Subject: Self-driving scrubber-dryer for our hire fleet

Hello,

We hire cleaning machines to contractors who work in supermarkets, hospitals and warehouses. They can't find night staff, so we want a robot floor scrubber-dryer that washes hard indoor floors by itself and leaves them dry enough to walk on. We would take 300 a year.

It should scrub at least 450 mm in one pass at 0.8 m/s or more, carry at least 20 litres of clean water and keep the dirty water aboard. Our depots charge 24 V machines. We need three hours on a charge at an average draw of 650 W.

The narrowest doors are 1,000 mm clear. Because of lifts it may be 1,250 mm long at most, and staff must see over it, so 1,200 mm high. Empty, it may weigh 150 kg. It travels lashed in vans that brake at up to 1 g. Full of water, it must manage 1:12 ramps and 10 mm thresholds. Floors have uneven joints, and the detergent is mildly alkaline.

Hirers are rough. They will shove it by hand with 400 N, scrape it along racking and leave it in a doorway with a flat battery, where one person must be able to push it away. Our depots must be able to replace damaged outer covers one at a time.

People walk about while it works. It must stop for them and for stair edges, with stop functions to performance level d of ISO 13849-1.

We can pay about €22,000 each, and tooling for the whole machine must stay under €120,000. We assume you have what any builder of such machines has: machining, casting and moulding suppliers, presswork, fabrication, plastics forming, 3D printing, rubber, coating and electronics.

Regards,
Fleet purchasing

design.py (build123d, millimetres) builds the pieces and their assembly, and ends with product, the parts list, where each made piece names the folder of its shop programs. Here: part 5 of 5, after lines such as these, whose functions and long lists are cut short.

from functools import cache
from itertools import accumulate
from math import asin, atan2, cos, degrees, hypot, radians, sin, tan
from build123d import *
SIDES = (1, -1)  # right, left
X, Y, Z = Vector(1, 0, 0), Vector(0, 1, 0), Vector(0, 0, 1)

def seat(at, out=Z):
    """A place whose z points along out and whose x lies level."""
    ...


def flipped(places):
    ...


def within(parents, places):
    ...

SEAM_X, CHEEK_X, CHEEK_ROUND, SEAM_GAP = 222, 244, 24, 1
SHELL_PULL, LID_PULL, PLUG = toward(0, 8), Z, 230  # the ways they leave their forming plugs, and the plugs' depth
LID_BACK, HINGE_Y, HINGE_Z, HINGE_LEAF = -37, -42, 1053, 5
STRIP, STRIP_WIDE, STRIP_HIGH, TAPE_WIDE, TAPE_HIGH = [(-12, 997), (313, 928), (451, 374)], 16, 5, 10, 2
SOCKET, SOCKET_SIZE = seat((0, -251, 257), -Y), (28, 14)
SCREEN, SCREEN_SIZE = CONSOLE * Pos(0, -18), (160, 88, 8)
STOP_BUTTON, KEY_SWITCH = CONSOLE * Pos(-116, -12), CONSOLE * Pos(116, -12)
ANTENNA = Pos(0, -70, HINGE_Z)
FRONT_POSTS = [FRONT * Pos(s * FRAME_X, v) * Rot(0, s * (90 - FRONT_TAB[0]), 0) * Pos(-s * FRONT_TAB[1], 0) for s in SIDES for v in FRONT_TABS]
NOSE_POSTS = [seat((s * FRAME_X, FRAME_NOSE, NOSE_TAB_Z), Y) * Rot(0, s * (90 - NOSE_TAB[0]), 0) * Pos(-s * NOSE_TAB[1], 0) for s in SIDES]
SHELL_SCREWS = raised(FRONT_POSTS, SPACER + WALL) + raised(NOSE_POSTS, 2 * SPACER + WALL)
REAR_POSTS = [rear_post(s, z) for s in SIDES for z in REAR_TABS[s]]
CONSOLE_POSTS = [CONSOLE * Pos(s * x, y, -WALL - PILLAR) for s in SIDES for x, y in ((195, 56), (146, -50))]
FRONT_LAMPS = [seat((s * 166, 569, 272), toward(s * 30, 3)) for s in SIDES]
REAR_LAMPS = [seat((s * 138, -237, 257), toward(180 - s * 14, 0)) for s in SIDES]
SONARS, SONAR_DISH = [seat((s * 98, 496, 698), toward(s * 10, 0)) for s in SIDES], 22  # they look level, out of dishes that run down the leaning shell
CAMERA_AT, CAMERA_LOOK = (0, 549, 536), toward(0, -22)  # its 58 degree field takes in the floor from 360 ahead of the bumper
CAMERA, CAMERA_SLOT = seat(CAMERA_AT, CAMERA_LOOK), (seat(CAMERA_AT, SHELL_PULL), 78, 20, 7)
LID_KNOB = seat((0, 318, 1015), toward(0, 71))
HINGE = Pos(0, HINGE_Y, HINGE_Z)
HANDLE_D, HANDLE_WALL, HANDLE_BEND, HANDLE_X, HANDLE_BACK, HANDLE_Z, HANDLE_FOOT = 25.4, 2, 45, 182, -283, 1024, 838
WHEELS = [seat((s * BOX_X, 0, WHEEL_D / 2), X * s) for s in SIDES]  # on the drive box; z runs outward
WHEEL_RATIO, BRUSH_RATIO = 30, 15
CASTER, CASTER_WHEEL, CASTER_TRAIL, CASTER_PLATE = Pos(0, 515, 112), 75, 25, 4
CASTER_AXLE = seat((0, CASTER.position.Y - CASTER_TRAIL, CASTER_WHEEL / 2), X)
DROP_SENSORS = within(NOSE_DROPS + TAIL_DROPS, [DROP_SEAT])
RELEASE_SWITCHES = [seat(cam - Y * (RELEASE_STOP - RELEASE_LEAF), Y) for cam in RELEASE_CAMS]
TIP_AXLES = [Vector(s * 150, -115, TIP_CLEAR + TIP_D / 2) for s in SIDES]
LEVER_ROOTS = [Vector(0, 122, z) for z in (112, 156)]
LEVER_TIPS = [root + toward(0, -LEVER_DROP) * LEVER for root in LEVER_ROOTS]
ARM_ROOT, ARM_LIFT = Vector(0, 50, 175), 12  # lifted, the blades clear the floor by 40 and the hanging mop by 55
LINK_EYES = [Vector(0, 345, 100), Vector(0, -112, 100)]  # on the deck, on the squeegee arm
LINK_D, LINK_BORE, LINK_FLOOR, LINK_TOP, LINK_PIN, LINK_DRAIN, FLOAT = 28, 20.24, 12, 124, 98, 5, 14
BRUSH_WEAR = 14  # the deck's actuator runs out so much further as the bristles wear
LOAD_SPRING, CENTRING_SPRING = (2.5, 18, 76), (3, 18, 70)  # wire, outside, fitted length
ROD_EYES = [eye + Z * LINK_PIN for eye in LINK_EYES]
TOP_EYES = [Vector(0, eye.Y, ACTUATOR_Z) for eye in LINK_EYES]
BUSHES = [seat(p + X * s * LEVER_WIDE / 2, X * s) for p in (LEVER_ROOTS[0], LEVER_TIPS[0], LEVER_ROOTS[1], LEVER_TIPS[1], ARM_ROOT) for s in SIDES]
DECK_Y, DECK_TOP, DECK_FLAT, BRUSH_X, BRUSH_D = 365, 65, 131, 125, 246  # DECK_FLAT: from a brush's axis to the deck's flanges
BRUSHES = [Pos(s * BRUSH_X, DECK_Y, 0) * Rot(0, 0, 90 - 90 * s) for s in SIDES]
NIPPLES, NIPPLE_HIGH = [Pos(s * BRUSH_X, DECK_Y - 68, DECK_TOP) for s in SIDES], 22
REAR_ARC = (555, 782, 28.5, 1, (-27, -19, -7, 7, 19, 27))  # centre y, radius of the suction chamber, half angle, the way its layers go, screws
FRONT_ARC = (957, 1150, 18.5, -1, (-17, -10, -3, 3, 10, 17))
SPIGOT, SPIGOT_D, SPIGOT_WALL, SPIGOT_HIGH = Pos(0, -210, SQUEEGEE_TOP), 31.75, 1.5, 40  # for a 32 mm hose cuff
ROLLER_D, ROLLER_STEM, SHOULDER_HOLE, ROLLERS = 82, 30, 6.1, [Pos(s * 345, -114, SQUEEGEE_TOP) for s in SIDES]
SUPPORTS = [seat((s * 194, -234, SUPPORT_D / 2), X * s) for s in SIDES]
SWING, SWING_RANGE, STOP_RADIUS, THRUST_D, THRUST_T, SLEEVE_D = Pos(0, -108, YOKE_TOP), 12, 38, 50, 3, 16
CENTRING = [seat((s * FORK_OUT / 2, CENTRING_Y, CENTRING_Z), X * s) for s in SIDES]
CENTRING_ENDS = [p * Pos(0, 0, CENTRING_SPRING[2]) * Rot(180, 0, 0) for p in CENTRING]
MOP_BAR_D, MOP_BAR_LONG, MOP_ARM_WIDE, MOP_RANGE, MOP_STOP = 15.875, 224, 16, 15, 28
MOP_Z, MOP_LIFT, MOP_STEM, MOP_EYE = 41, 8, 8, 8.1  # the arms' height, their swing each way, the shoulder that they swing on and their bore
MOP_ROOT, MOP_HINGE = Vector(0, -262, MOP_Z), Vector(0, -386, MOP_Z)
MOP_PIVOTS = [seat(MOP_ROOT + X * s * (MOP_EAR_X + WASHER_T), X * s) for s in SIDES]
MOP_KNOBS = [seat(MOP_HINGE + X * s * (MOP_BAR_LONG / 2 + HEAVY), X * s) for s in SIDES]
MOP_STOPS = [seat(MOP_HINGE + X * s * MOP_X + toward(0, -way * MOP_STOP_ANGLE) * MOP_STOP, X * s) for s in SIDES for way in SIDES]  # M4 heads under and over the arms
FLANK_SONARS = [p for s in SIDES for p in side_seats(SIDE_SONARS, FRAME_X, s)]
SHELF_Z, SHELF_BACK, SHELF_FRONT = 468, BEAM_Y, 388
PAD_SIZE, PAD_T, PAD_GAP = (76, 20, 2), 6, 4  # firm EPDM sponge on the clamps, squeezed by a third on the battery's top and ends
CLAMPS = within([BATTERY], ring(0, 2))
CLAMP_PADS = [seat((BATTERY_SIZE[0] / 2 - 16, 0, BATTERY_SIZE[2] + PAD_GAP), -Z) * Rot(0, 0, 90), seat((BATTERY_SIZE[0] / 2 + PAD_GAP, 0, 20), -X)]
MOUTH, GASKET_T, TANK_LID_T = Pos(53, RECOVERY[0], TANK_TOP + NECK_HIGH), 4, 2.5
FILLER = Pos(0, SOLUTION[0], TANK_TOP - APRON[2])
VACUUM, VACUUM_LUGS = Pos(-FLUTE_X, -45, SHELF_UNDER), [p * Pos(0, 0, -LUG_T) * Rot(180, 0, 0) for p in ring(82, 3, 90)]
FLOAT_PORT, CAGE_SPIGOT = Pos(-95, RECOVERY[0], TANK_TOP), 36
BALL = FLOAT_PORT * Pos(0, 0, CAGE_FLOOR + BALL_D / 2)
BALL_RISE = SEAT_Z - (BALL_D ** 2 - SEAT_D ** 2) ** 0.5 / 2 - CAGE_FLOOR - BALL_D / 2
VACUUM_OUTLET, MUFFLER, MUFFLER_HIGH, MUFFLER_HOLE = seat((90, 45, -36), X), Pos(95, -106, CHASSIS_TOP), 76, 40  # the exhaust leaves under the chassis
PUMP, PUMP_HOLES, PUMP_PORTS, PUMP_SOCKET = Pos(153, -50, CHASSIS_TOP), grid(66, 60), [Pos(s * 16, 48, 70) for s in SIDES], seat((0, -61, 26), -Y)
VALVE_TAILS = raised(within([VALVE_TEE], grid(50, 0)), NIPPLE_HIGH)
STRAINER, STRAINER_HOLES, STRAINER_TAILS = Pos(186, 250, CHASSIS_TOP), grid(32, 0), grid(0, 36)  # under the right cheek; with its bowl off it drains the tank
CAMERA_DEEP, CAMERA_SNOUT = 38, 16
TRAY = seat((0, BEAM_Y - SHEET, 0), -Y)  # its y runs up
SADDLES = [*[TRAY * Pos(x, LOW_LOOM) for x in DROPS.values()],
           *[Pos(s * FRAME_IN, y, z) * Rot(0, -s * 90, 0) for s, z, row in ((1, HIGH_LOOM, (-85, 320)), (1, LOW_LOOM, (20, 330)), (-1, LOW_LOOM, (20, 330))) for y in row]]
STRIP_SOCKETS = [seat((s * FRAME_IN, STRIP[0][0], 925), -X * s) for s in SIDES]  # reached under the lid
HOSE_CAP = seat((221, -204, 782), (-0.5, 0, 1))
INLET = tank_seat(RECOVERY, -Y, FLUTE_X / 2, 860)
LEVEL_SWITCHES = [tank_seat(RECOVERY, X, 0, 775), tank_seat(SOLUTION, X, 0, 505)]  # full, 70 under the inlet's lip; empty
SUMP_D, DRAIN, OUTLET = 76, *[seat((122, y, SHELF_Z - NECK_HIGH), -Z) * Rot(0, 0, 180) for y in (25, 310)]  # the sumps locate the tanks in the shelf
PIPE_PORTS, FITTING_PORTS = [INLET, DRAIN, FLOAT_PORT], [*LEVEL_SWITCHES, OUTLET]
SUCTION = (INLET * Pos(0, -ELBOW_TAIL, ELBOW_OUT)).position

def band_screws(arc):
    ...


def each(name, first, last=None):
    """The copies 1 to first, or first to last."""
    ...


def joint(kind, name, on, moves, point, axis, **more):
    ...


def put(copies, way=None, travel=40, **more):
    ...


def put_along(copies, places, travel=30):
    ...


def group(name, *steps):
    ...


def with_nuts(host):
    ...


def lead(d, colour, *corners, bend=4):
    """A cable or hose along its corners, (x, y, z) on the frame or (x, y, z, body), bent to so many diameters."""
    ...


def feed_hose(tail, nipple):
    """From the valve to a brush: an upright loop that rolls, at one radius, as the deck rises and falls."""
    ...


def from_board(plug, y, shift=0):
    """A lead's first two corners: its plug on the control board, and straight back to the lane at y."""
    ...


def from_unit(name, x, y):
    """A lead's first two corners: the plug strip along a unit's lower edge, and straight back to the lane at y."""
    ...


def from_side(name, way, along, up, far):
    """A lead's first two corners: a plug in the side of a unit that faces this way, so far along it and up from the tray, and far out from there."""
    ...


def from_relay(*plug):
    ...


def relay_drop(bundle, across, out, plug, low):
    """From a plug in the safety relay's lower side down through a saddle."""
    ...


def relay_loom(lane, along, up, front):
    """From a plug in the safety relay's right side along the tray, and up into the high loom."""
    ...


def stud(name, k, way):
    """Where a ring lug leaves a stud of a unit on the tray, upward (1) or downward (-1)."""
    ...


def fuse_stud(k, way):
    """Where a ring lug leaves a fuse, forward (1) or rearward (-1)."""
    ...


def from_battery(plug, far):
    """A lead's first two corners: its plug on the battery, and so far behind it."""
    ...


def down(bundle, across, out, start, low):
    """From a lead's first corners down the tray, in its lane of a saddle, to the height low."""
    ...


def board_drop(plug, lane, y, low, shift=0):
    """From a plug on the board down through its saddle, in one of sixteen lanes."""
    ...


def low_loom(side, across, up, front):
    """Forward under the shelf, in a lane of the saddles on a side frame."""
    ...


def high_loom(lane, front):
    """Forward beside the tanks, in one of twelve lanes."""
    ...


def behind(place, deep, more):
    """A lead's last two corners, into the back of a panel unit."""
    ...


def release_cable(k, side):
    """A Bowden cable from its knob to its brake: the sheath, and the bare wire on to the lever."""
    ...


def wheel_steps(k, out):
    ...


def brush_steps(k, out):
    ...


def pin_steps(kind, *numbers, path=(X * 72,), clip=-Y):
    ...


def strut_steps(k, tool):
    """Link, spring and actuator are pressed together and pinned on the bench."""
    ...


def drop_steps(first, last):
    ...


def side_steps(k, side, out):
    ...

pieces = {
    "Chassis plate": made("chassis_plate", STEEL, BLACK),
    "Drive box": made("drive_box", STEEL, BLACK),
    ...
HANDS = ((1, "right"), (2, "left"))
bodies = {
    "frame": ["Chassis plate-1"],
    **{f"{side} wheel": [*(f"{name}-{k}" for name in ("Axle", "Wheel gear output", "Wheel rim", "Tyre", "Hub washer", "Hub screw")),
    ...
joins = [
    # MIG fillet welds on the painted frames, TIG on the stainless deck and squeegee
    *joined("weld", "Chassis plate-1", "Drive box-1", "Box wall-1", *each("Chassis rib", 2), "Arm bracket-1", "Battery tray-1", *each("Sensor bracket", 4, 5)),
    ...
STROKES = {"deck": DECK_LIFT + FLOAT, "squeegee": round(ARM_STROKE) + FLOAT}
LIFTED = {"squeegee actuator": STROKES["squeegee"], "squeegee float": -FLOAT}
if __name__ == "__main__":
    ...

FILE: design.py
    joints = [
        *[joint("hinge", f"{side} wheel{part}", "frame", f"{side} wheel{part}", (WHEELS[k - 1] * Pos(0, 0, z)).position, -X) for k, side in HANDS for part, z in (("", 16), (" rotor", -105))],
        joint("hinge", "caster swivel", "frame", "caster fork", CASTER.position - Z * 14, Z),
        joint("hinge", "caster roll", "caster fork", "caster wheel", CASTER_AXLE.position, -X),
        joint("hinge", "deck lift", "frame", "lower lever", LEVER_ROOTS[0], X),
        joint("hinge", "deck level", "lower lever", "deck", LEVER_TIPS[0], X),
        joint("hinge", "upper lever", "frame", "upper lever", LEVER_ROOTS[1], X),
        *[joint("hinge", f"{side} brush{part}", "deck", f"{side} brush{part}", BRUSHES[k - 1].position + Z * z, Z) for k, side in HANDS for part, z in (("", 75), (" rotor", 170))],
        joint("hinge", "squeegee lift", "frame", "squeegee arm", ARM_ROOT, -X),
        *[j for k, (tool, stroke) in enumerate(STROKES.items()) for j in (
            joint("hinge", f"{tool} actuator tilt", "frame", f"{tool} actuator", TOP_EYES[k], X),
            joint("slide", f"{tool} actuator", f"{tool} actuator", f"{tool} rod", TOP_EYES[k] - Z * 160, Z, range=[-BRUSH_WEAR if tool == "deck" else 0, stroke], after={f"{tool} float": 0}),
            joint("slide", f"{tool} float", f"{tool} rod", f"{tool} link", ROD_EYES[k], Z, range=[-FLOAT, FLOAT]))],
        joint("hinge", "squeegee swing", "squeegee arm", "squeegee", SWING.position + Z * 5, Z, range=[-SWING_RANGE, SWING_RANGE]),  # it stops just short of the tyres
        *[joint("hinge", f"{side} wall roller", "squeegee", f"{side} wall roller", ROLLERS[k - 1].position + Z * 12, Z) for k, side in HANDS],
        *[joint("hinge", f"{side} support wheel", "squeegee", f"{side} support wheel", (SUPPORTS[k - 1] * Pos(0, 0, 8)).position, -X) for k, side in HANDS],
        *[joint("hinge", f"{side} tip roller", "frame", f"{side} tip roller", TIP_AXLES[k - 1], -X) for k, side in HANDS],
        # The floor carries the mop; lifted, it hangs on its stops
        joint("hinge", "mop rise", "squeegee", "mop arms", MOP_ROOT, X, range=[-MOP_LIFT, MOP_LIFT], holds_by="load", after=LIFTED),
        joint("hinge", "mop float", "mop arms", "mop", MOP_HINGE, X, range=[-MOP_RANGE, MOP_RANGE], holds_by="load", after=LIFTED),
        joint("slide", "shut-off", "frame", "float ball", BALL.position, Z, range=[0, BALL_RISE], holds_by="load"),
        joint("hinge", "lid", "frame", "lid", HINGE.position + Z * HINGE_LEAF, X, range=[0, 85], holds_by=["Fixed leaf-1", "Lid leaf-1"]),
    ]

    # Rails: battery 25.6 V, 80 A fuse -> contactor -> motor rail, 75 A peak: wheel driver (2 x 20 A), brush driver (brushes 2 x 8 A, vacuum 15 A).
    #        battery 25.6 V, 10 A branch -> the board's 8 A fuse -> key switch -> control rail: lamps, strips, fan, sonars, converter,
    #        and the safety relay, which feeds lidar, drop sensors and release switches (0.5 A).
    #        control rail -> safety relay -> armed rail, 4.1 A: contactor coil, 2 brakes, 2 actuators (limited to 2 A), pump, valve.
    #        converter 12 V 5 A -> computer, and through it the screen; its USB 5 V -> depth camera.
    #        charging socket 40 A -> two 10 mm2 leads, 50 A fuse -> the battery's charging port, which gives no current back.
    # The safety relay drops the armed rail without computer or board: all six drives and the water stop, and the brakes close within 50 ms.
    # A broken lead counts as a trip. Each of its inputs has a lead of its own:
    #        stop button (two contacts) and the contactor's mirror contact: it stays off until the button is pulled and the key turned;
    #        release switch on each brake: it can't arm while a knob under the lid holds a brake open for pushing;
    #        both encoders: it trips over 1 m/s forward, and over creep speed, 0.1 m/s, in reverse;
    #        the lidar's two outputs: it picks the protective field by speed, 600 ahead of the bumper to 1 m/s and 250 to 0.5 m/s
    #        (stops on a wet floor take 460 and 145). Only at creep speed is the field muted; the robot then stops in 9 of the bumper's 14 mm;
    #        five drop sensors, the rear two only in reverse: floor more than 22 down trips it. They lead the caster by 165 and stop it from 0.5 m/s;
    #        faster, it also needs the computer's word every 100 ms that the depth camera sees floor 600 ahead;
    #        the bumper's end resistor.
    # After a trip by bumper, field or drop sensor it arms again at standstill, for creeping away only: it blocks the other direction at the wheel driver,
    # holds the brush driver off, and trips anew if an encoder turns the wrong way. Its signal contact tells the board, which lifts the tools and backs off 100.
    # The encoders are looped on from the safety relay to the wheel driver; level switches and actuator feedback go to board inputs;
    # board, drivers, safety relay, sonars and battery share the computer's RS-485 bus.
    # Each lamp and sonar has a lead of its own that unplugs at its back; the light strips unplug under the lid.
    # Plugs, ring lugs, ties at the saddles, and the cuffs and clips of the solution and suction hoses are left undrawn
    face = TRAY.position.Y - 14
    inlet, outlet = ((STRAINER * tail * Pos(0, 0, 22)).position for tail in STRAINER_TAILS)
    pump_in, pump_out = ((PUMP * port).position for port in PUMP_PORTS)
    cables = [
        lead(8, "red", *from_battery("plus", 28), fuse_stud(0, 1) + Y * 28, fuse_stud(0, 1)),  # battery to fuse
        lead(8, "red", fuse_stud(0, -1), (-140, -160, 245), (-140, -160, 480), stud("contactor", 0, -1) - Z * 80, stud("contactor", 0, -1)),
        lead(8, "red", stud("contactor", 1, 1), stud("contactor", 1, 1) + Z * 25, stud("brush driver", 0, -1) - Z * 25, stud("brush driver", 0, -1)),
        lead(8, "black", *from_battery("minus", 150), (-76, face, 300), (-76, face, 590), (-78, -177, 640), (-78, -177, 670), stud("brush driver", 1, -1)),
        *[lead(8, colour, stud("brush driver", k, 1), stud("wheel driver", k, -1)) for k, colour in enumerate(("red", "black"))],
        lead(7, "red", *from_battery("charge plus", 28), fuse_stud(1, 1) + Y * 28, fuse_stud(1, 1)),  # charging
        lead(7, "red", fuse_stud(1, -1), fuse_stud(1, -1) - Y * 125, *behind(SOCKET * Pos(-6, 0), 12, 55)),
        lead(7, "black", *from_battery("charge minus", 130), (-60, -130, 275), *behind(SOCKET * Pos(6, 0), 12, 70)),
        lead(5, "red", *from_board("supply", -188), (-20, -188, 575), (-116, -186, 575), (-116, -186, 505), (-132, -148, 480), (-132, -148, 228), (-132, -50, 228)),  # control rail's plus
        lead(4, "red", *from_board("supply", -179, 5), (-40, -179, 545), *from_unit("converter", -105, -177)[::-1]),
        lead(4, "red", *from_side("converter", Z, 20, 5, 16), (-16, face + 9, 620), *from_side("computer", -Z, -76, 5, 20)[::-1]),  # 12 V to the computer
        lead(4, "grey", *from_board("link", -204), *from_unit("computer", 33, -204)[::-1]),  # RS-485
        lead(4, "grey", *from_unit("computer", -5, -204), *from_unit("wheel driver", -48, -204)[::-1]),
        lead(4, "grey", *from_unit("wheel driver", -98, -192), *from_unit("brush driver", -49, -192)[::-1]),
        lead(4, "black", *from_unit("brush driver", -60, -185), (-30, -185, 625), *from_board("supply", -185, -2)[::-1]),  # control rail's minus
        lead(4, "grey", *from_battery("data", 145), (-67, -164, 320), (-67, -164, 655)),  # battery data, which blocks driving on charge
        lead(7, "orange", *down("wheel", -6, -6, from_unit("wheel driver", -85, -212), 330), (-85, -70, 268), (-85, 0, 268), (-85, 0, 141)),  # wheel motors
        lead(7, "orange", *down("wheel", 6, -6, from_unit("wheel driver", -72, -212), 300), (-38, -70, 245), (85, 0, 245), (85, 0, 141)),
        *[lead(4, "grey", *relay_drop("wheel", s * 6, 7, (s * 5 - 40, 20, 12), z + 30), (s * 6 - 50, -70, z), (s * 38, -5, z), (s * 38, -5, 190),
               (s * 40, -52, 135), (s * 18, -52, 100), (s * 18, -22, 100)) for s, z in zip(SIDES, (232, 282))],  # encoders
        *[lead(3, "yellow", *relay_drop("wheel", across, 2, (along, 14, 12), z + 34), (across - 42, -70, z), (s * 53, -6, z), (s * 53, -6, 190), (s * 48, -39, 160),
               (s * 48, -39, switch.position.Z), *behind(switch, 0, 20)) for s, switch, across, along, z in zip(SIDES, RELEASE_SWITCHES, (11, 0), (-26, -38), (222, 256))],  # release switches
        *[lead(4, "black", *board_drop("brakes", lane, -175, z, s * 3), (132, -135, z), (128, -60, z), (s * 46, 0, z), (s * 46, 0, 135)) for s, lane, z in zip(SIDES, (1, 5), (275, 292))],
        *[cable for k, side in enumerate(SIDES) for cable in release_cable(k, side)],
        lead(7, "black", *down("brush", 7, -6, from_unit("brush driver", -98, -202), 400), *behind(VACUUM * seat((0, -53, -115), Y), 0, 50)),  # vacuum motor
        lead(7, "orange", *down("brush", -7, -6, from_unit("brush driver", -122, -202), 380), *low_loom(-1, 5, 0, 385), (-135, 385, 400),
             (-BRUSH_X, DECK_Y, 300, "deck"), (-BRUSH_X, DECK_Y, 234, "deck")),
        lead(7, "orange", *down("brush", 0, 7, from_unit("brush driver", -110, -202), 368), *low_loom(-1, -5, 0, 414), (70, 420, 400),
             (BRUSH_X, DECK_Y, 300, "deck"), (BRUSH_X, DECK_Y, 234, "deck")),
        lead(5, "black", *board_drop("deck", 3, -196, 392), *low_loom(1, -7, 5, 372), (110, 372, 448), (60, 365, 407, "deck actuator"), (20, 365, 407, "deck actuator")),
        lead(5, "black", *from_board("squeegee", -176), (54, -178, 496), (8, -155, 456, "squeegee actuator"), (8, -155, 427, "squeegee actuator")),
        lead(4, "black", *board_drop("pump", 10, -186, 360), (153, -160, 320), *behind(PUMP * PUMP_SOCKET, 0, -49)),
        lead(4, "black", *board_drop("valve", 2, -192, 378), *low_loom(1, -7, -5, 380), (190, 380, 350), (190, 335, 335), (100, 335, 335), (0, 299, 335), (0, 299, 294)),
        lead(3, "blue", *board_drop("lamp 1", 7, -178, 372), *low_loom(1, 7, -5, 395), *behind(FRONT_LAMPS[0], 22, 30)),
        lead(3, "blue", *board_drop("lamp 2", 11, -184, 386), *low_loom(1, 7, 5, 402), (-100, 450, 350), *behind(FRONT_LAMPS[1], 22, 30)),
        lead(3, "blue", *board_drop("lamp 3", 14, -200, 330), *behind(REAR_LAMPS[0], 22, 22)),
        lead(3, "blue", *board_drop("lamp 4", 13, -206, 400), (40, -212, 350), (-110, -200, 320), *behind(REAR_LAMPS[1], 22, 22)),
        lead(3, "blue", *from_board("strip 1", -163), (185, -152, 631), *high_loom(9, -50), *behind(STRIP_SOCKETS[0] * seat((0, 0, 7), Y), 13, 60)),  # light strips
        lead(3, "blue", *from_board("strip 2", -163), (185, -152, 639), *high_loom(6, -60), (208, -88, 935), (-200, -88, 935), (-215, -60, 870),
             *behind(STRIP_SOCKETS[1] * seat((0, 0, 7), Y), 13, 42)),
        *[lead(3, "blue", *behind(socket * seat((0, 0, 7), -Y), 13, 15)[::-1], (s * 210, STRIP[0][0], 975), (s * 210, *STRIP[0]), (s * CHEEK_X, *STRIP[0])) for s, socket in zip(SIDES, STRIP_SOCKETS)],
        lead(4, "grey", *from_board("levels", -166, -4), (168, -152, 680), *high_loom(10, 10), *behind(flipped(LEVEL_SWITCHES)[0], 18, 28)),  # level switches
        lead(4, "grey", *from_board("levels", -169, 4), (168, -152, 674), *high_loom(11, 230), *behind(flipped(LEVEL_SWITCHES)[1], 18, 28)),
        lead(4, "grey", *from_board("sonar 1", -166), (168, -152, 700), *high_loom(0, 420), *behind(SONARS[0], 25, 25)),
        lead(4, "grey", *from_board("sonar 2", -171), (168, -152, 692), *high_loom(1, 400), (-40, 400, 700), *behind(SONARS[1], 25, 25)),
        lead(4, "grey", *board_drop("sonar 3", 6, -170, 366), *low_loom(1, 0, -9, 115), *behind(FLANK_SONARS[0], 25, 20)),
        lead(4, "grey", *board_drop("sonar 4", 15, -192, 382), *low_loom(1, 0, 0, 292), (215, 292, 350), *behind(FLANK_SONARS[1], 25, 20)),
        *[lead(4, "grey", *board_drop(f"sonar {k + 3}", lane, y, z), (50, -205, z - 30), (-160, -195, z - 45), *low_loom(-1, across, -9, front), *way, *behind(FLANK_SONARS[k], 25, 20))
          for k, lane, y, z, across, front, way in ((2, 9, -208, 415, -5, 55, [(-215, 55, 300)]), (3, 12, -214, 407, 5, 292, []))],  # clear of the battery's way out
        lead(5, "blue", (142, face, 792), (212, face, 792), *high_loom(3, 385), (120, 420, 600), *behind(CAMERA * Pos(38, 0), CAMERA_DEEP, 30)),  # USB 3
        lead(6, "blue", (142, face, 803), (204, face, 803), *high_loom(4, 378), (160, 410, 590), (100, 450, 420), (0, 545, 310), (0, 545, 248)),  # lidar, Ethernet
        lead(5, "yellow", *relay_drop("board", -9.75, -9.75, (44, 8, 13), 404), *low_loom(1, 0, 9, 415), (110, 470, 380), (18, 545, 300), (18, 545, 248)),  # its supply, outputs and field choice
        *[lead(3, "yellow", *relay_loom(lane, along, up, 368), (175, 405, z), (x, y, 330), (x, y, 150), *way, *behind(sensor, 25, 7))  # drop sensors
          for sensor, lane, along, up, x, y, z, way in ((DROP_SENSORS[0], 5, 22, 12, 174, 472, 550, [(150, 508, 156)]), (DROP_SENSORS[1], 2, 29, 12, -170, 470, 543, [(-150, 508, 156)]),
                                                        (DROP_SENSORS[2], 7, 29, 6, 166, 472, 557, [(70, 556, 156), (40, 556, 156), (14, 546, 156)]))],
        lead(3, "yellow", *relay_drop("board", -9.75, 3.25, (36, 22, 13), 345), (160, -168, 300), *behind(DROP_SENSORS[3], 25, 25)),
        lead(3, "yellow", *relay_drop("wheel", 11, 11, (-20, 28, 12), 345), (-60, -184, 318), (-160, -174, 300), *behind(DROP_SENSORS[4], 25, 25)),
        lead(3, "black", *from_board("fan", -200), (84, -200, 868), (40, -200, 868)),
        lead(4, "yellow", *relay_loom(8, 22, 6, 362), (185, 410, 560), (170, 468, 300), (170, 468, 150), (202, 518, 127), (218.5, 518, 127)),  # bumper
        lead(4, "yellow", *from_unit("safety relay", -10, -222), (-128, -222, 850), *behind(STOP_BUTTON, 40, 30)),
        lead(4, "yellow", *from_unit("safety relay", -25, -196), *from_unit("contactor", -104, -196)[::-1]),  # coil and mirror contact
        lead(6, "yellow", *from_unit("safety relay", 20, -232), *from_board("stop", -232)[::-1]),  # the relay's supply, the armed rail and the signal contact
        lead(6, "yellow", *from_relay(Z, -36, 14, 40), *from_side("wheel driver", X, -26, 14, 21)[::-1]),  # both encoders, and the direction blocks
        lead(3, "yellow", *from_relay(Z, -44, 24, 40), *from_side("brush driver", X, -26, 24, 12)[::-1]),  # the brush driver's enable
        lead(4, "grey", *from_relay(Z, -28, 26, 40), *from_side("computer", -Z, -76, 26, 20)[::-1]),  # RS-485
        lead(5, "red", *from_board("key", -212), (110, -212, 830), *behind(KEY_SWITCH, 35, 30)),
        lead(5, "black", (60, -165, 815), (60, -165, 890), *behind(SCREEN * Pos(60, 0), 24, 30)),
        lead(3, "black", (50, -150, 815), (50, -150, 932), (40, -150, 955), (0, -70, 1010), (0, -70, 1042)),  # antenna
        lead(16, "white", *behind(flipped([OUTLET])[0], 40, 40)[::-1], inlet + (0, 18, 80), inlet + Z * 25, inlet),  # solution hoses, 12 bore to the pump and 8 after it
        lead(16, "white", outlet, (outlet.X, outlet.Y, 355), (outlet.X + 28, 92, 355), pump_in + Z * 73, pump_in),
        lead(11, "white", pump_out, pump_out + Z * 106, (170, 80, 388), (190, 130, 388), (190, 322, 388), (190, 322, 238), (105, 322, 238), (50, 290, 238), (28, 290, 238)),
        *[feed_hose(tail, nipple) for tail, nipple in zip(VALVE_TAILS, NIPPLES)],
        {"d": 38, "finish": "black rubber", "through": [  # suction hose, 32 bore
            ["squeegee", SPIGOT.position + Z * SPIGOT_HIGH, Z], ["frame", (45, -174, 285), (0.22, 0.42, 0.88)], ["frame", (SUCTION.X, SUCTION.Y, SHELF_Z), Z], ["frame", SUCTION, Z]]},
    ]

    order = [
        *with_nuts("Chassis plate-1"), put("Battery tray-1", Z), put("Arm bracket-1", -Z), put("Box wall-1", -Z), put("Lever bracket-1", Y), put("Drive box-1", -Z, 170), put(each("Tip lug", 4), -Y),
        put(each("Chassis rib", 2), -Z, 150), put("Nose plate-1", -Z), put(each("Sensor bracket", 4, 5), Z), put(["Loom grommet-1", *each("Grommet", 4), *each("Feed grommet", 2)], Z),
        *put_along(each("Pivot bush", 9, 10), BUSHES[8:]), put(each("Bumper post", 2), -Z), put(each("Post screw", 2), Z),
        put(each("Tip roller", 2), -Y), *pin_steps("Short", 5, 6, path=[X * 40]),
        group("lift arm", put("Arm foot-1"), put(each("Arm cheek", 2), Z), put(["Arm tube-1", "Arm web-1"], Z, 60), put("Swing bush-1", Z),
              *put_along(each("Spring seat screw", 2), CENTRING), *put_along(each("Spring seat nut", 2), flipped(CENTRING), 15),
              group("yoke", put("Yoke-1"), put(["Stop bolt-1", "Thrust washer-1"], Z), put("Stop nut-1", -Z),
                    *put_along(each("Spring seat screw", 3, 4), CENTRING_ENDS), *put_along(each("Spring seat nut", 3, 4), flipped(CENTRING_ENDS))),
              put("@yoke", -Z, 60), put("Swing sleeve-1", Z), put("Swing screw-1", Z), put("Swing nut-1", -Z), put(each("Centring spring", 2), -Y)),
        put("@lift arm", -Y, 160), *pin_steps("Long", 5),
        *[group(f"lever {k}", put(f"Lever-{k}"), *put_along(each("Pivot bush", 4 * k - 3, 4 * k), BUSHES)) for k in (1, 2)],
        strut_steps(1, "deck"), strut_steps(2, "squeegee"),
        group("deck", put("Deck plate-1"), put([*each("Deck cheek", 2), "Deck rib-1"], Z), put("@lever 1", -Y), put("@lever 2", -Y), put("@deck strut", Z), put(each("Link spacer", 2), Y),
              *pin_steps("Long", 1, 2, 6), put(each("Hose nipple", 2), Z), put(each("Nipple nut", 2), -Z), *brush_steps(1, X), *brush_steps(2, -X)),
        put("@deck", -Z, 430), *pin_steps("Long", 3, 4),
        put(["Caster plate-1", "Caster fork-1", "Caster wheel-1"], -Z, 120), put(each("Caster screw", 4), -Z), put(each("Caster nut", 4), path=[Z * 25, Y * 130]),
        *wheel_steps(1, X), *wheel_steps(2, -X),
        *[group(f"battery clamp {k}", put(f"Battery clamp-{k}"), *put_along(each("Battery pad", 2 * k - 1, 2 * k), within([CLAMPS[k - 1]], CLAMP_PADS))) for k in (1, 2)],
        put("@battery clamp 1", Z), put(["Pump-1", "Solenoid valve-1", "Main fuse-1", "Charge fuse-1", "Muffler-1"], Z), put("Tank valve-1", path=[-Z * 30, X * 120]),
        put([*each("Frame screw", 11, 12), *each("Foot screw", 6), *each("Foot screw", 9, 12), *each("Valve screw", 2)], Z),
        *drop_steps(4, 5),
        *[group(piece.lower(), *with_nuts(f"{piece}-1")) for piece in ("Right frame", "Left frame", "Rear beam", "Console plate", "Battery gate")],
        group("upper frame", *with_nuts("Shelf-1"), put(each("Vacuum stud", 3), -Z), put(each("Actuator lug", 4), -Z), put("@right frame", X, 90), put("Hose niche-1", -X),
              put("@rear beam", -X), put("@console plate", Z), put("@left frame", -X, 90), *put_along(each("Wire saddle", 6, 11), SADDLES[5:]),
              put(["Hose grommet-1", *each("Grommet", 5, 6), "Pipe seal-1"], Z, 20), put("Hose clip-1", -Y), put("Clip screw-1", Y),
              *put_along(each("Strip socket", 2), STRIP_SOCKETS), put(each("Release knob", 2), Z), put(each("Release nut", 2), -Z),
              put("Vacuum gasket-1", -Z), put("Vacuum motor-1", -Z), put(each("Vacuum nut", 3), -Z), put("Standpipe-1", Z, 600),
              group("recovery tank", put("Recovery tank-1"), *put_along([*each("Pipe boss", 3), "Fitting boss-1"], PIPE_PORTS + FITTING_PORTS),
                    *put_along(["Inlet elbow-1", "Level switch-1"], [INLET, LEVEL_SWITCHES[0]], 80),
                    put(["Float cage-1", "Float ball-1"], path=[-Z * 50, X * (MOUTH.position.X - FLOAT_PORT.position.X), Z * 230]),
                    put("Debris basket-1", path=[Plane(INLET).z_dir * -50, Z * 140])),
              group("solution tank", put("Solution tank-1"), *put_along([*each("Fitting boss", 2, 3), "Level switch-2", "Outlet tail-1"], FITTING_PORTS[1:] * 2, 80)),
              put("@recovery tank", path=[Z * 24, Y * 200, Z * 600]), put("@solution tank", Z, 700), put("Drain fitting-1", -Z),
              group("return bend", put("Return bend-1"), put(each("Duct clamp", 2), -Z)), put("@return bend", Z),
              put(each("Tie rod", 2), Z, 600), put(each("Tie nut", 2), -Z), put(each("Clamp bar", 2), Z), put(each("Tie nut", 3, 4), Z)),
        # The deck's actuator is run in while the upper frame comes down, then out into its fork
        put("@upper frame", Z, 300, aside={"Actuator case-1": [0, 0, -30]}), put(each("Frame screw", 8), Z), *pin_steps("Short", 3, clip=Y),
        put("@squeegee strut", -Y, 100), *pin_steps("Short", 4), put(each("Link spacer", 3, 4), -Y, 60), *pin_steps("Long", 7),
        put("Exhaust hose-1", in_place="threaded"), *[put(clamp, along="Exhaust hose-1") for clamp in each("Duct clamp", 3, 4)],
        group("tank lid", put("Tank lid-1"), put("Lid gasket-1", -Z)), put("@tank lid", Z, 30), put("Filler cap-1", Z, 30),
        group("electronics", *with_nuts("Electronics tray-1"), put(each("Wire saddle", 5), -Y),
              put(["Computer-1", "Wheel driver-1", "Brush driver-1", "Contactor-1", "Safety relay-1", "Converter-1"], -Y),
              put([*each("Unit screw", 12), *each("Board spacer", 6), *each("Fan pillar", 4)], -Y), put(["Control board-1", "Fan-1"], -Y), put("Fan guard-1", -Y),
              put([*each("Board screw", 6), *each("Fan screw", 4)], -Y)),
        put("@electronics", -Y, 100), put(each("Tray screw", 4), -Y),
        group("camera", put("Camera bracket-1"), put("Depth camera-1", CAMERA_LOOK), put(each("Camera screw", 2), -CAMERA_LOOK)),
        put("@camera", Y), put(each("Bracket screw", 2), Y),
        group("bumper", put("Bumper carrier-1"), put(each("Sensor bracket", 3), Z), *drop_steps(1, 3), put("Bumper-1", Y, 160)),
        put("@bumper", Y, 160), put(each("Bumper screw", 2), Z), put([*each("Bumper nut", 2), *each("Post screw", 3, 4)], path=[-Z * 25, Y * 160]),
        put("Lidar liner-1", Y, 120), *[put(f"Liner screw-{k}", path=[-Z * 20, X * s * 200]) for k, s in enumerate(SIDES, 1)], put("Lidar-1", Z, 60), put(each("Foot screw", 7, 8), Z),
        *put_along([*each("Cover spacer", 11), *each("Nose spacer", 2), *each("Console pillar", 4)], FRONT_POSTS + REAR_POSTS + NOSE_POSTS + CONSOLE_POSTS),
        group("console", put("Console-1"), *put_along(["Screen-1", "Stop button-1", "Key switch-1", "Antenna-1"], [SCREEN, STOP_BUTTON, KEY_SWITCH, ANTENNA], 50),
              *put_along([*each("Panel nut", 5, 6), "Stud nut-2"], flipped([STOP_BUTTON, KEY_SWITCH, ANTENNA]), 50)),
        put("@console", Z, 90), *put_along(each("Cover screw", 14, 17), CONSOLE_POSTS),
        group("handle", put("Handle-1"), put(each("Handle plug", 2), -Z, 80)),
        put("@handle", Z, 200), put(each("Handle screw", 4), path=[Y * 64, Z * 20, Y * 90, Z * 250]), put(each("Handle nut", 4), -Y, 10),
        put("Battery-1", -X, 450), put("@battery clamp 2", path=[Z * (PAD_T - PAD_GAP), -X * 130]), put(each("Frame screw", 13, 14), path=[Z * 30, -X * 90]),
        put("@battery gate", -X, 60), put(each("Frame screw", 9, 10), path=[Z * 140, -X * 50]),
        *put_along([*each("Sonar", 3, 6), *each("Sensor nut", 3, 6)], FLANK_SONARS + flipped(FLANK_SONARS), 28),
        *side_steps(1, "Right", X), *side_steps(2, "Left", -X),
        group("front shell", put("Front shell-1"), *put_along([*each("Lamp", 2), *each("Sonar", 2)], FRONT_LAMPS + SONARS),
              *put_along([*each("Panel nut", 2), *each("Sensor nut", 2)], flipped(FRONT_LAMPS + SONARS))),
        put("@front shell", SHELL_PULL, 250), *put_along(each("Cover screw", 8), SHELL_SCREWS),
        put("Drain hose-1", in_place="threaded"), put("Hose clamp-1", along="Drain hose-1"), *put_along(["Drain cap-1"], [HOSE_CAP], 30),
        group("rear panel", put("Rear panel-1"), put(["Pocket-1", "Charge socket-1"], -Y), put("Socket cap-1", -Y), put("Vent filter-1", Y),
              put(each("Pocket screw", 4), Y), put(each("Pocket nut", 4), path=[-Y * 15, Z * 120]),
              *put_along(each("Lamp", 3, 4), REAR_LAMPS), *put_along(each("Panel nut", 3, 4), flipped(REAR_LAMPS))),
        put("@rear panel", -Y, 120), *put_along(each("Cover screw", 9, 13), REAR_POSTS),
        group("lid", put("Lid-1"), put(["Fixed leaf-1", "Lid leaf-1"], Z), put(each("Hinge screw", 2), Z), put("Hinge plate-1", -Z), put(each("Hinge nut", 2), -Z),
              *put_along(["Lid knob-1", "Stud nut-1"], [LID_KNOB, *flipped([LID_KNOB])])),
        put(each("Lid buffer", 2), Z), put("@lid", Z, 100), put(each("Hinge screw", 3, 4), Z),
        *[put([f"Brush-{k}", f"Brush plate-{k}"], -Z, 50) for k in (1, 2)],
        group("squeegee", put("Squeegee top-1"), put("Suction spigot-1", Z), put([*each("Weld nut", 2), *each("Wheel lug", 2)], -Z), put("Rear wall-1", -Z), put("Front wall-1", -Z),
              put(["Rear blade-1", "Front blade-1"], -Z, 50), put(["Rear band-1", "Front band-1"], -Z, 50),
              *put_along(each("Band screw", 12), band_screws(REAR_ARC) + band_screws(FRONT_ARC)),
              put(each("Wall roller", 2), Z), put(each("Roller screw", 2), Z, 50), put(each("Roller nut", 2), -Z, 50),
              *put_along([*each("Support washer", 2), *each("Support wheel", 2), *each("Support screw", 2), *each("Support nut", 2)], SUPPORTS * 3 + flipped(SUPPORTS), 20)),
        put("@squeegee", -Y, 160),

        group("mop", put("Mop plate-1"), put("Mop cloth-1", -Z), put(["Right mop bracket-1", "Left mop bracket-1"], Z), put(each("Mop screw", 4), Z), put("Mop bar-1", X, 260),
              *put_along([*each("Mop stop screw", 4), *each("Mop stop nut", 4)], MOP_STOPS + flipped(MOP_STOPS)),
              *put_along([*each("Mop arm", 2), *each("Mop knob", 2), *each("Mop pivot screw", 2)], MOP_KNOBS * 3),
              *put_along([*each("Mop pivot washer", 2), "Right mop lug-1", "Left mop lug-1"], flipped(MOP_PIVOTS) * 2)),
        put("@mop", Z, 30), put(each("Star knob", 2), Z),
    ]

    product = {
        "name": "Autonomous floor scrubber-dryer robot",
        "yearly": 300,
        "pieces": pieces,
        "bodies": bodies,
        "joins": joins,
        "joints": joints,
        "loops": [{"between": ["upper lever", "deck"], "at": LEVER_TIPS[1], "axis": X},
                  {"between": ["deck link", "deck"], "at": LINK_EYES[0], "axis": X},
                  {"between": ["squeegee link", "squeegee arm"], "at": LINK_EYES[1], "axis": X}],
        "couples": [{"follows": f"{side} {tool} rotor", "drive": f"{side} {tool}", "ratio": ratio, "between": [f"{tool.title()} rotor-{k}", f"{tool.title()} gear output-{k}"], "unit": True}
                    for k, side in HANDS for tool, ratio in (("wheel", WHEEL_RATIO), ("brush", BRUSH_RATIO))],
        "drives": [*[{"joint": f"{side} wheel", "by": [f"Wheel stator-{k}", f"Wheel rotor-{k}"], "rated": 15, "peak": 30, "speed": 573, "brake": True} for k, side in HANDS],
                   *[{"joint": f"{side} brush", "by": [f"Brush stator-{k}", f"Brush rotor-{k}"], "rated": 6.4, "peak": 12, "speed": 1200} for k, side in HANDS],
                   *[{"joint": f"{tool} actuator", "by": [f"Actuator case-{k}", f"Actuator rod-{k}"], "rated": 750, "peak": 900, "speed": 15, "brake": True}  # no brake, but a screw that locks itself
                     for k, tool in ((1, "deck"), (2, "squeegee"))]],
        "stops": [*[{"joint": f"{tool} float", "at": s * FLOAT, "between": [f"Short pin-{k}", f"Slotted link-{k}"]} for k, tool in ((1, "deck"), (2, "squeegee")) for s in SIDES],
                  *[{"joint": "squeegee swing", "at": s * SWING_RANGE, "between": ["Stop bolt-1", "Arm foot-1"]} for s in SIDES],
                  *[{"joint": "mop rise", "at": s * MOP_LIFT, "between": ["Mop arm-1", "Right mop lug-1"]} for s in SIDES],
                  *[{"joint": "shut-off", "at": rise, "between": ["Float ball-1", "Float cage-1"]} for rise in (0, BALL_RISE)],
                  {"joint": "mop float", "at": MOP_RANGE, "between": ["Mop stop screw-1", "Mop arm-1"]},
                  {"joint": "mop float", "at": -MOP_RANGE, "between": ["Mop stop screw-2", "Mop arm-1"]},
                  {"joint": "lid", "at": 0, "between": ["Lid-1", "Lid buffer-1"]}],
        "springs": [*[{"copy": f"Load spring-{k + 1}", "from": [f"{tool} link", LINK_EYES[k] + Z * LINK_FLOOR], "to": [f"{tool} rod", LINK_EYES[k] + Z * (LINK_FLOOR + LOAD_SPRING[2])]}
                      for k, tool in enumerate(("deck", "squeegee"))],
                    *[{"copy": f"Centring spring-{k + 1}", "from": ["squeegee arm", CENTRING[k].position], "to": ["squeegee", CENTRING_ENDS[k].position]} for k in range(2)]],
        "rolls": {"along": Y, "wheels": [*[[f"{side} wheel", f"Tyre-{k}"] for k, side in HANDS], ["caster roll", "Caster wheel-1"],
                                         *[[f"{side} support wheel", f"Support wheel-{k}"] for k, side in HANDS]]},
        "cables": cables,
        "order": order,
        "carries": [{"on": ["Solution tank-1"], "newtons": 300}, {"on": ["Recovery tank-1"], "newtons": 260}],
        "spec": {"grams": 128000, "size": [838, 1120, 1071], "volts": 24, "watts": 650, "run_hours": 3,
                 "loads": [{"on": "Handle-1", "newtons": 400, "way": Y, "at": (0, HANDLE_BACK, HANDLE_Z)}],
                 "flows": [{"of": "water", "bar": 0.04, "in": FILLER.position - Z * 40, "out": (OUTLET * Pos(0, 0, 38)).position, "bore": 8},
                           {"of": "air", "in": SUCTION + Z * 3, "out": MUFFLER.position - Z * 10, "bore": 25, "open": {"shut-off": 0}, "shut": {"shut-off": BALL_RISE}}]},
        "show": [{"move": {"deck actuator": STROKES["deck"], "deck float": -FLOAT, **LIFTED, "mop rise": MOP_LIFT, "mop float": MOP_RANGE}, "seconds": 1.2},
                 {"move": {"roll": 250}, "seconds": 0.8},
                 {"move": {"deck actuator": 0, "squeegee actuator": 0, "deck float": 0, "squeegee float": 0, "mop rise": 0, "mop float": 0, "right brush": 360, "left brush": -360}, "seconds": 1.2},
                 {"move": {"roll": 700, "right brush": 1800, "left brush": -1800, "squeegee swing": 9}, "seconds": 1.3, "steady": True},
                 {"move": {"roll": 1150, "right brush": 3240, "left brush": -3240, "squeegee swing": -9}, "seconds": 1.3, "steady": True},
                 {"move": {"squeegee swing": 0, "lid": 75}, "seconds": 1.2}],
    }
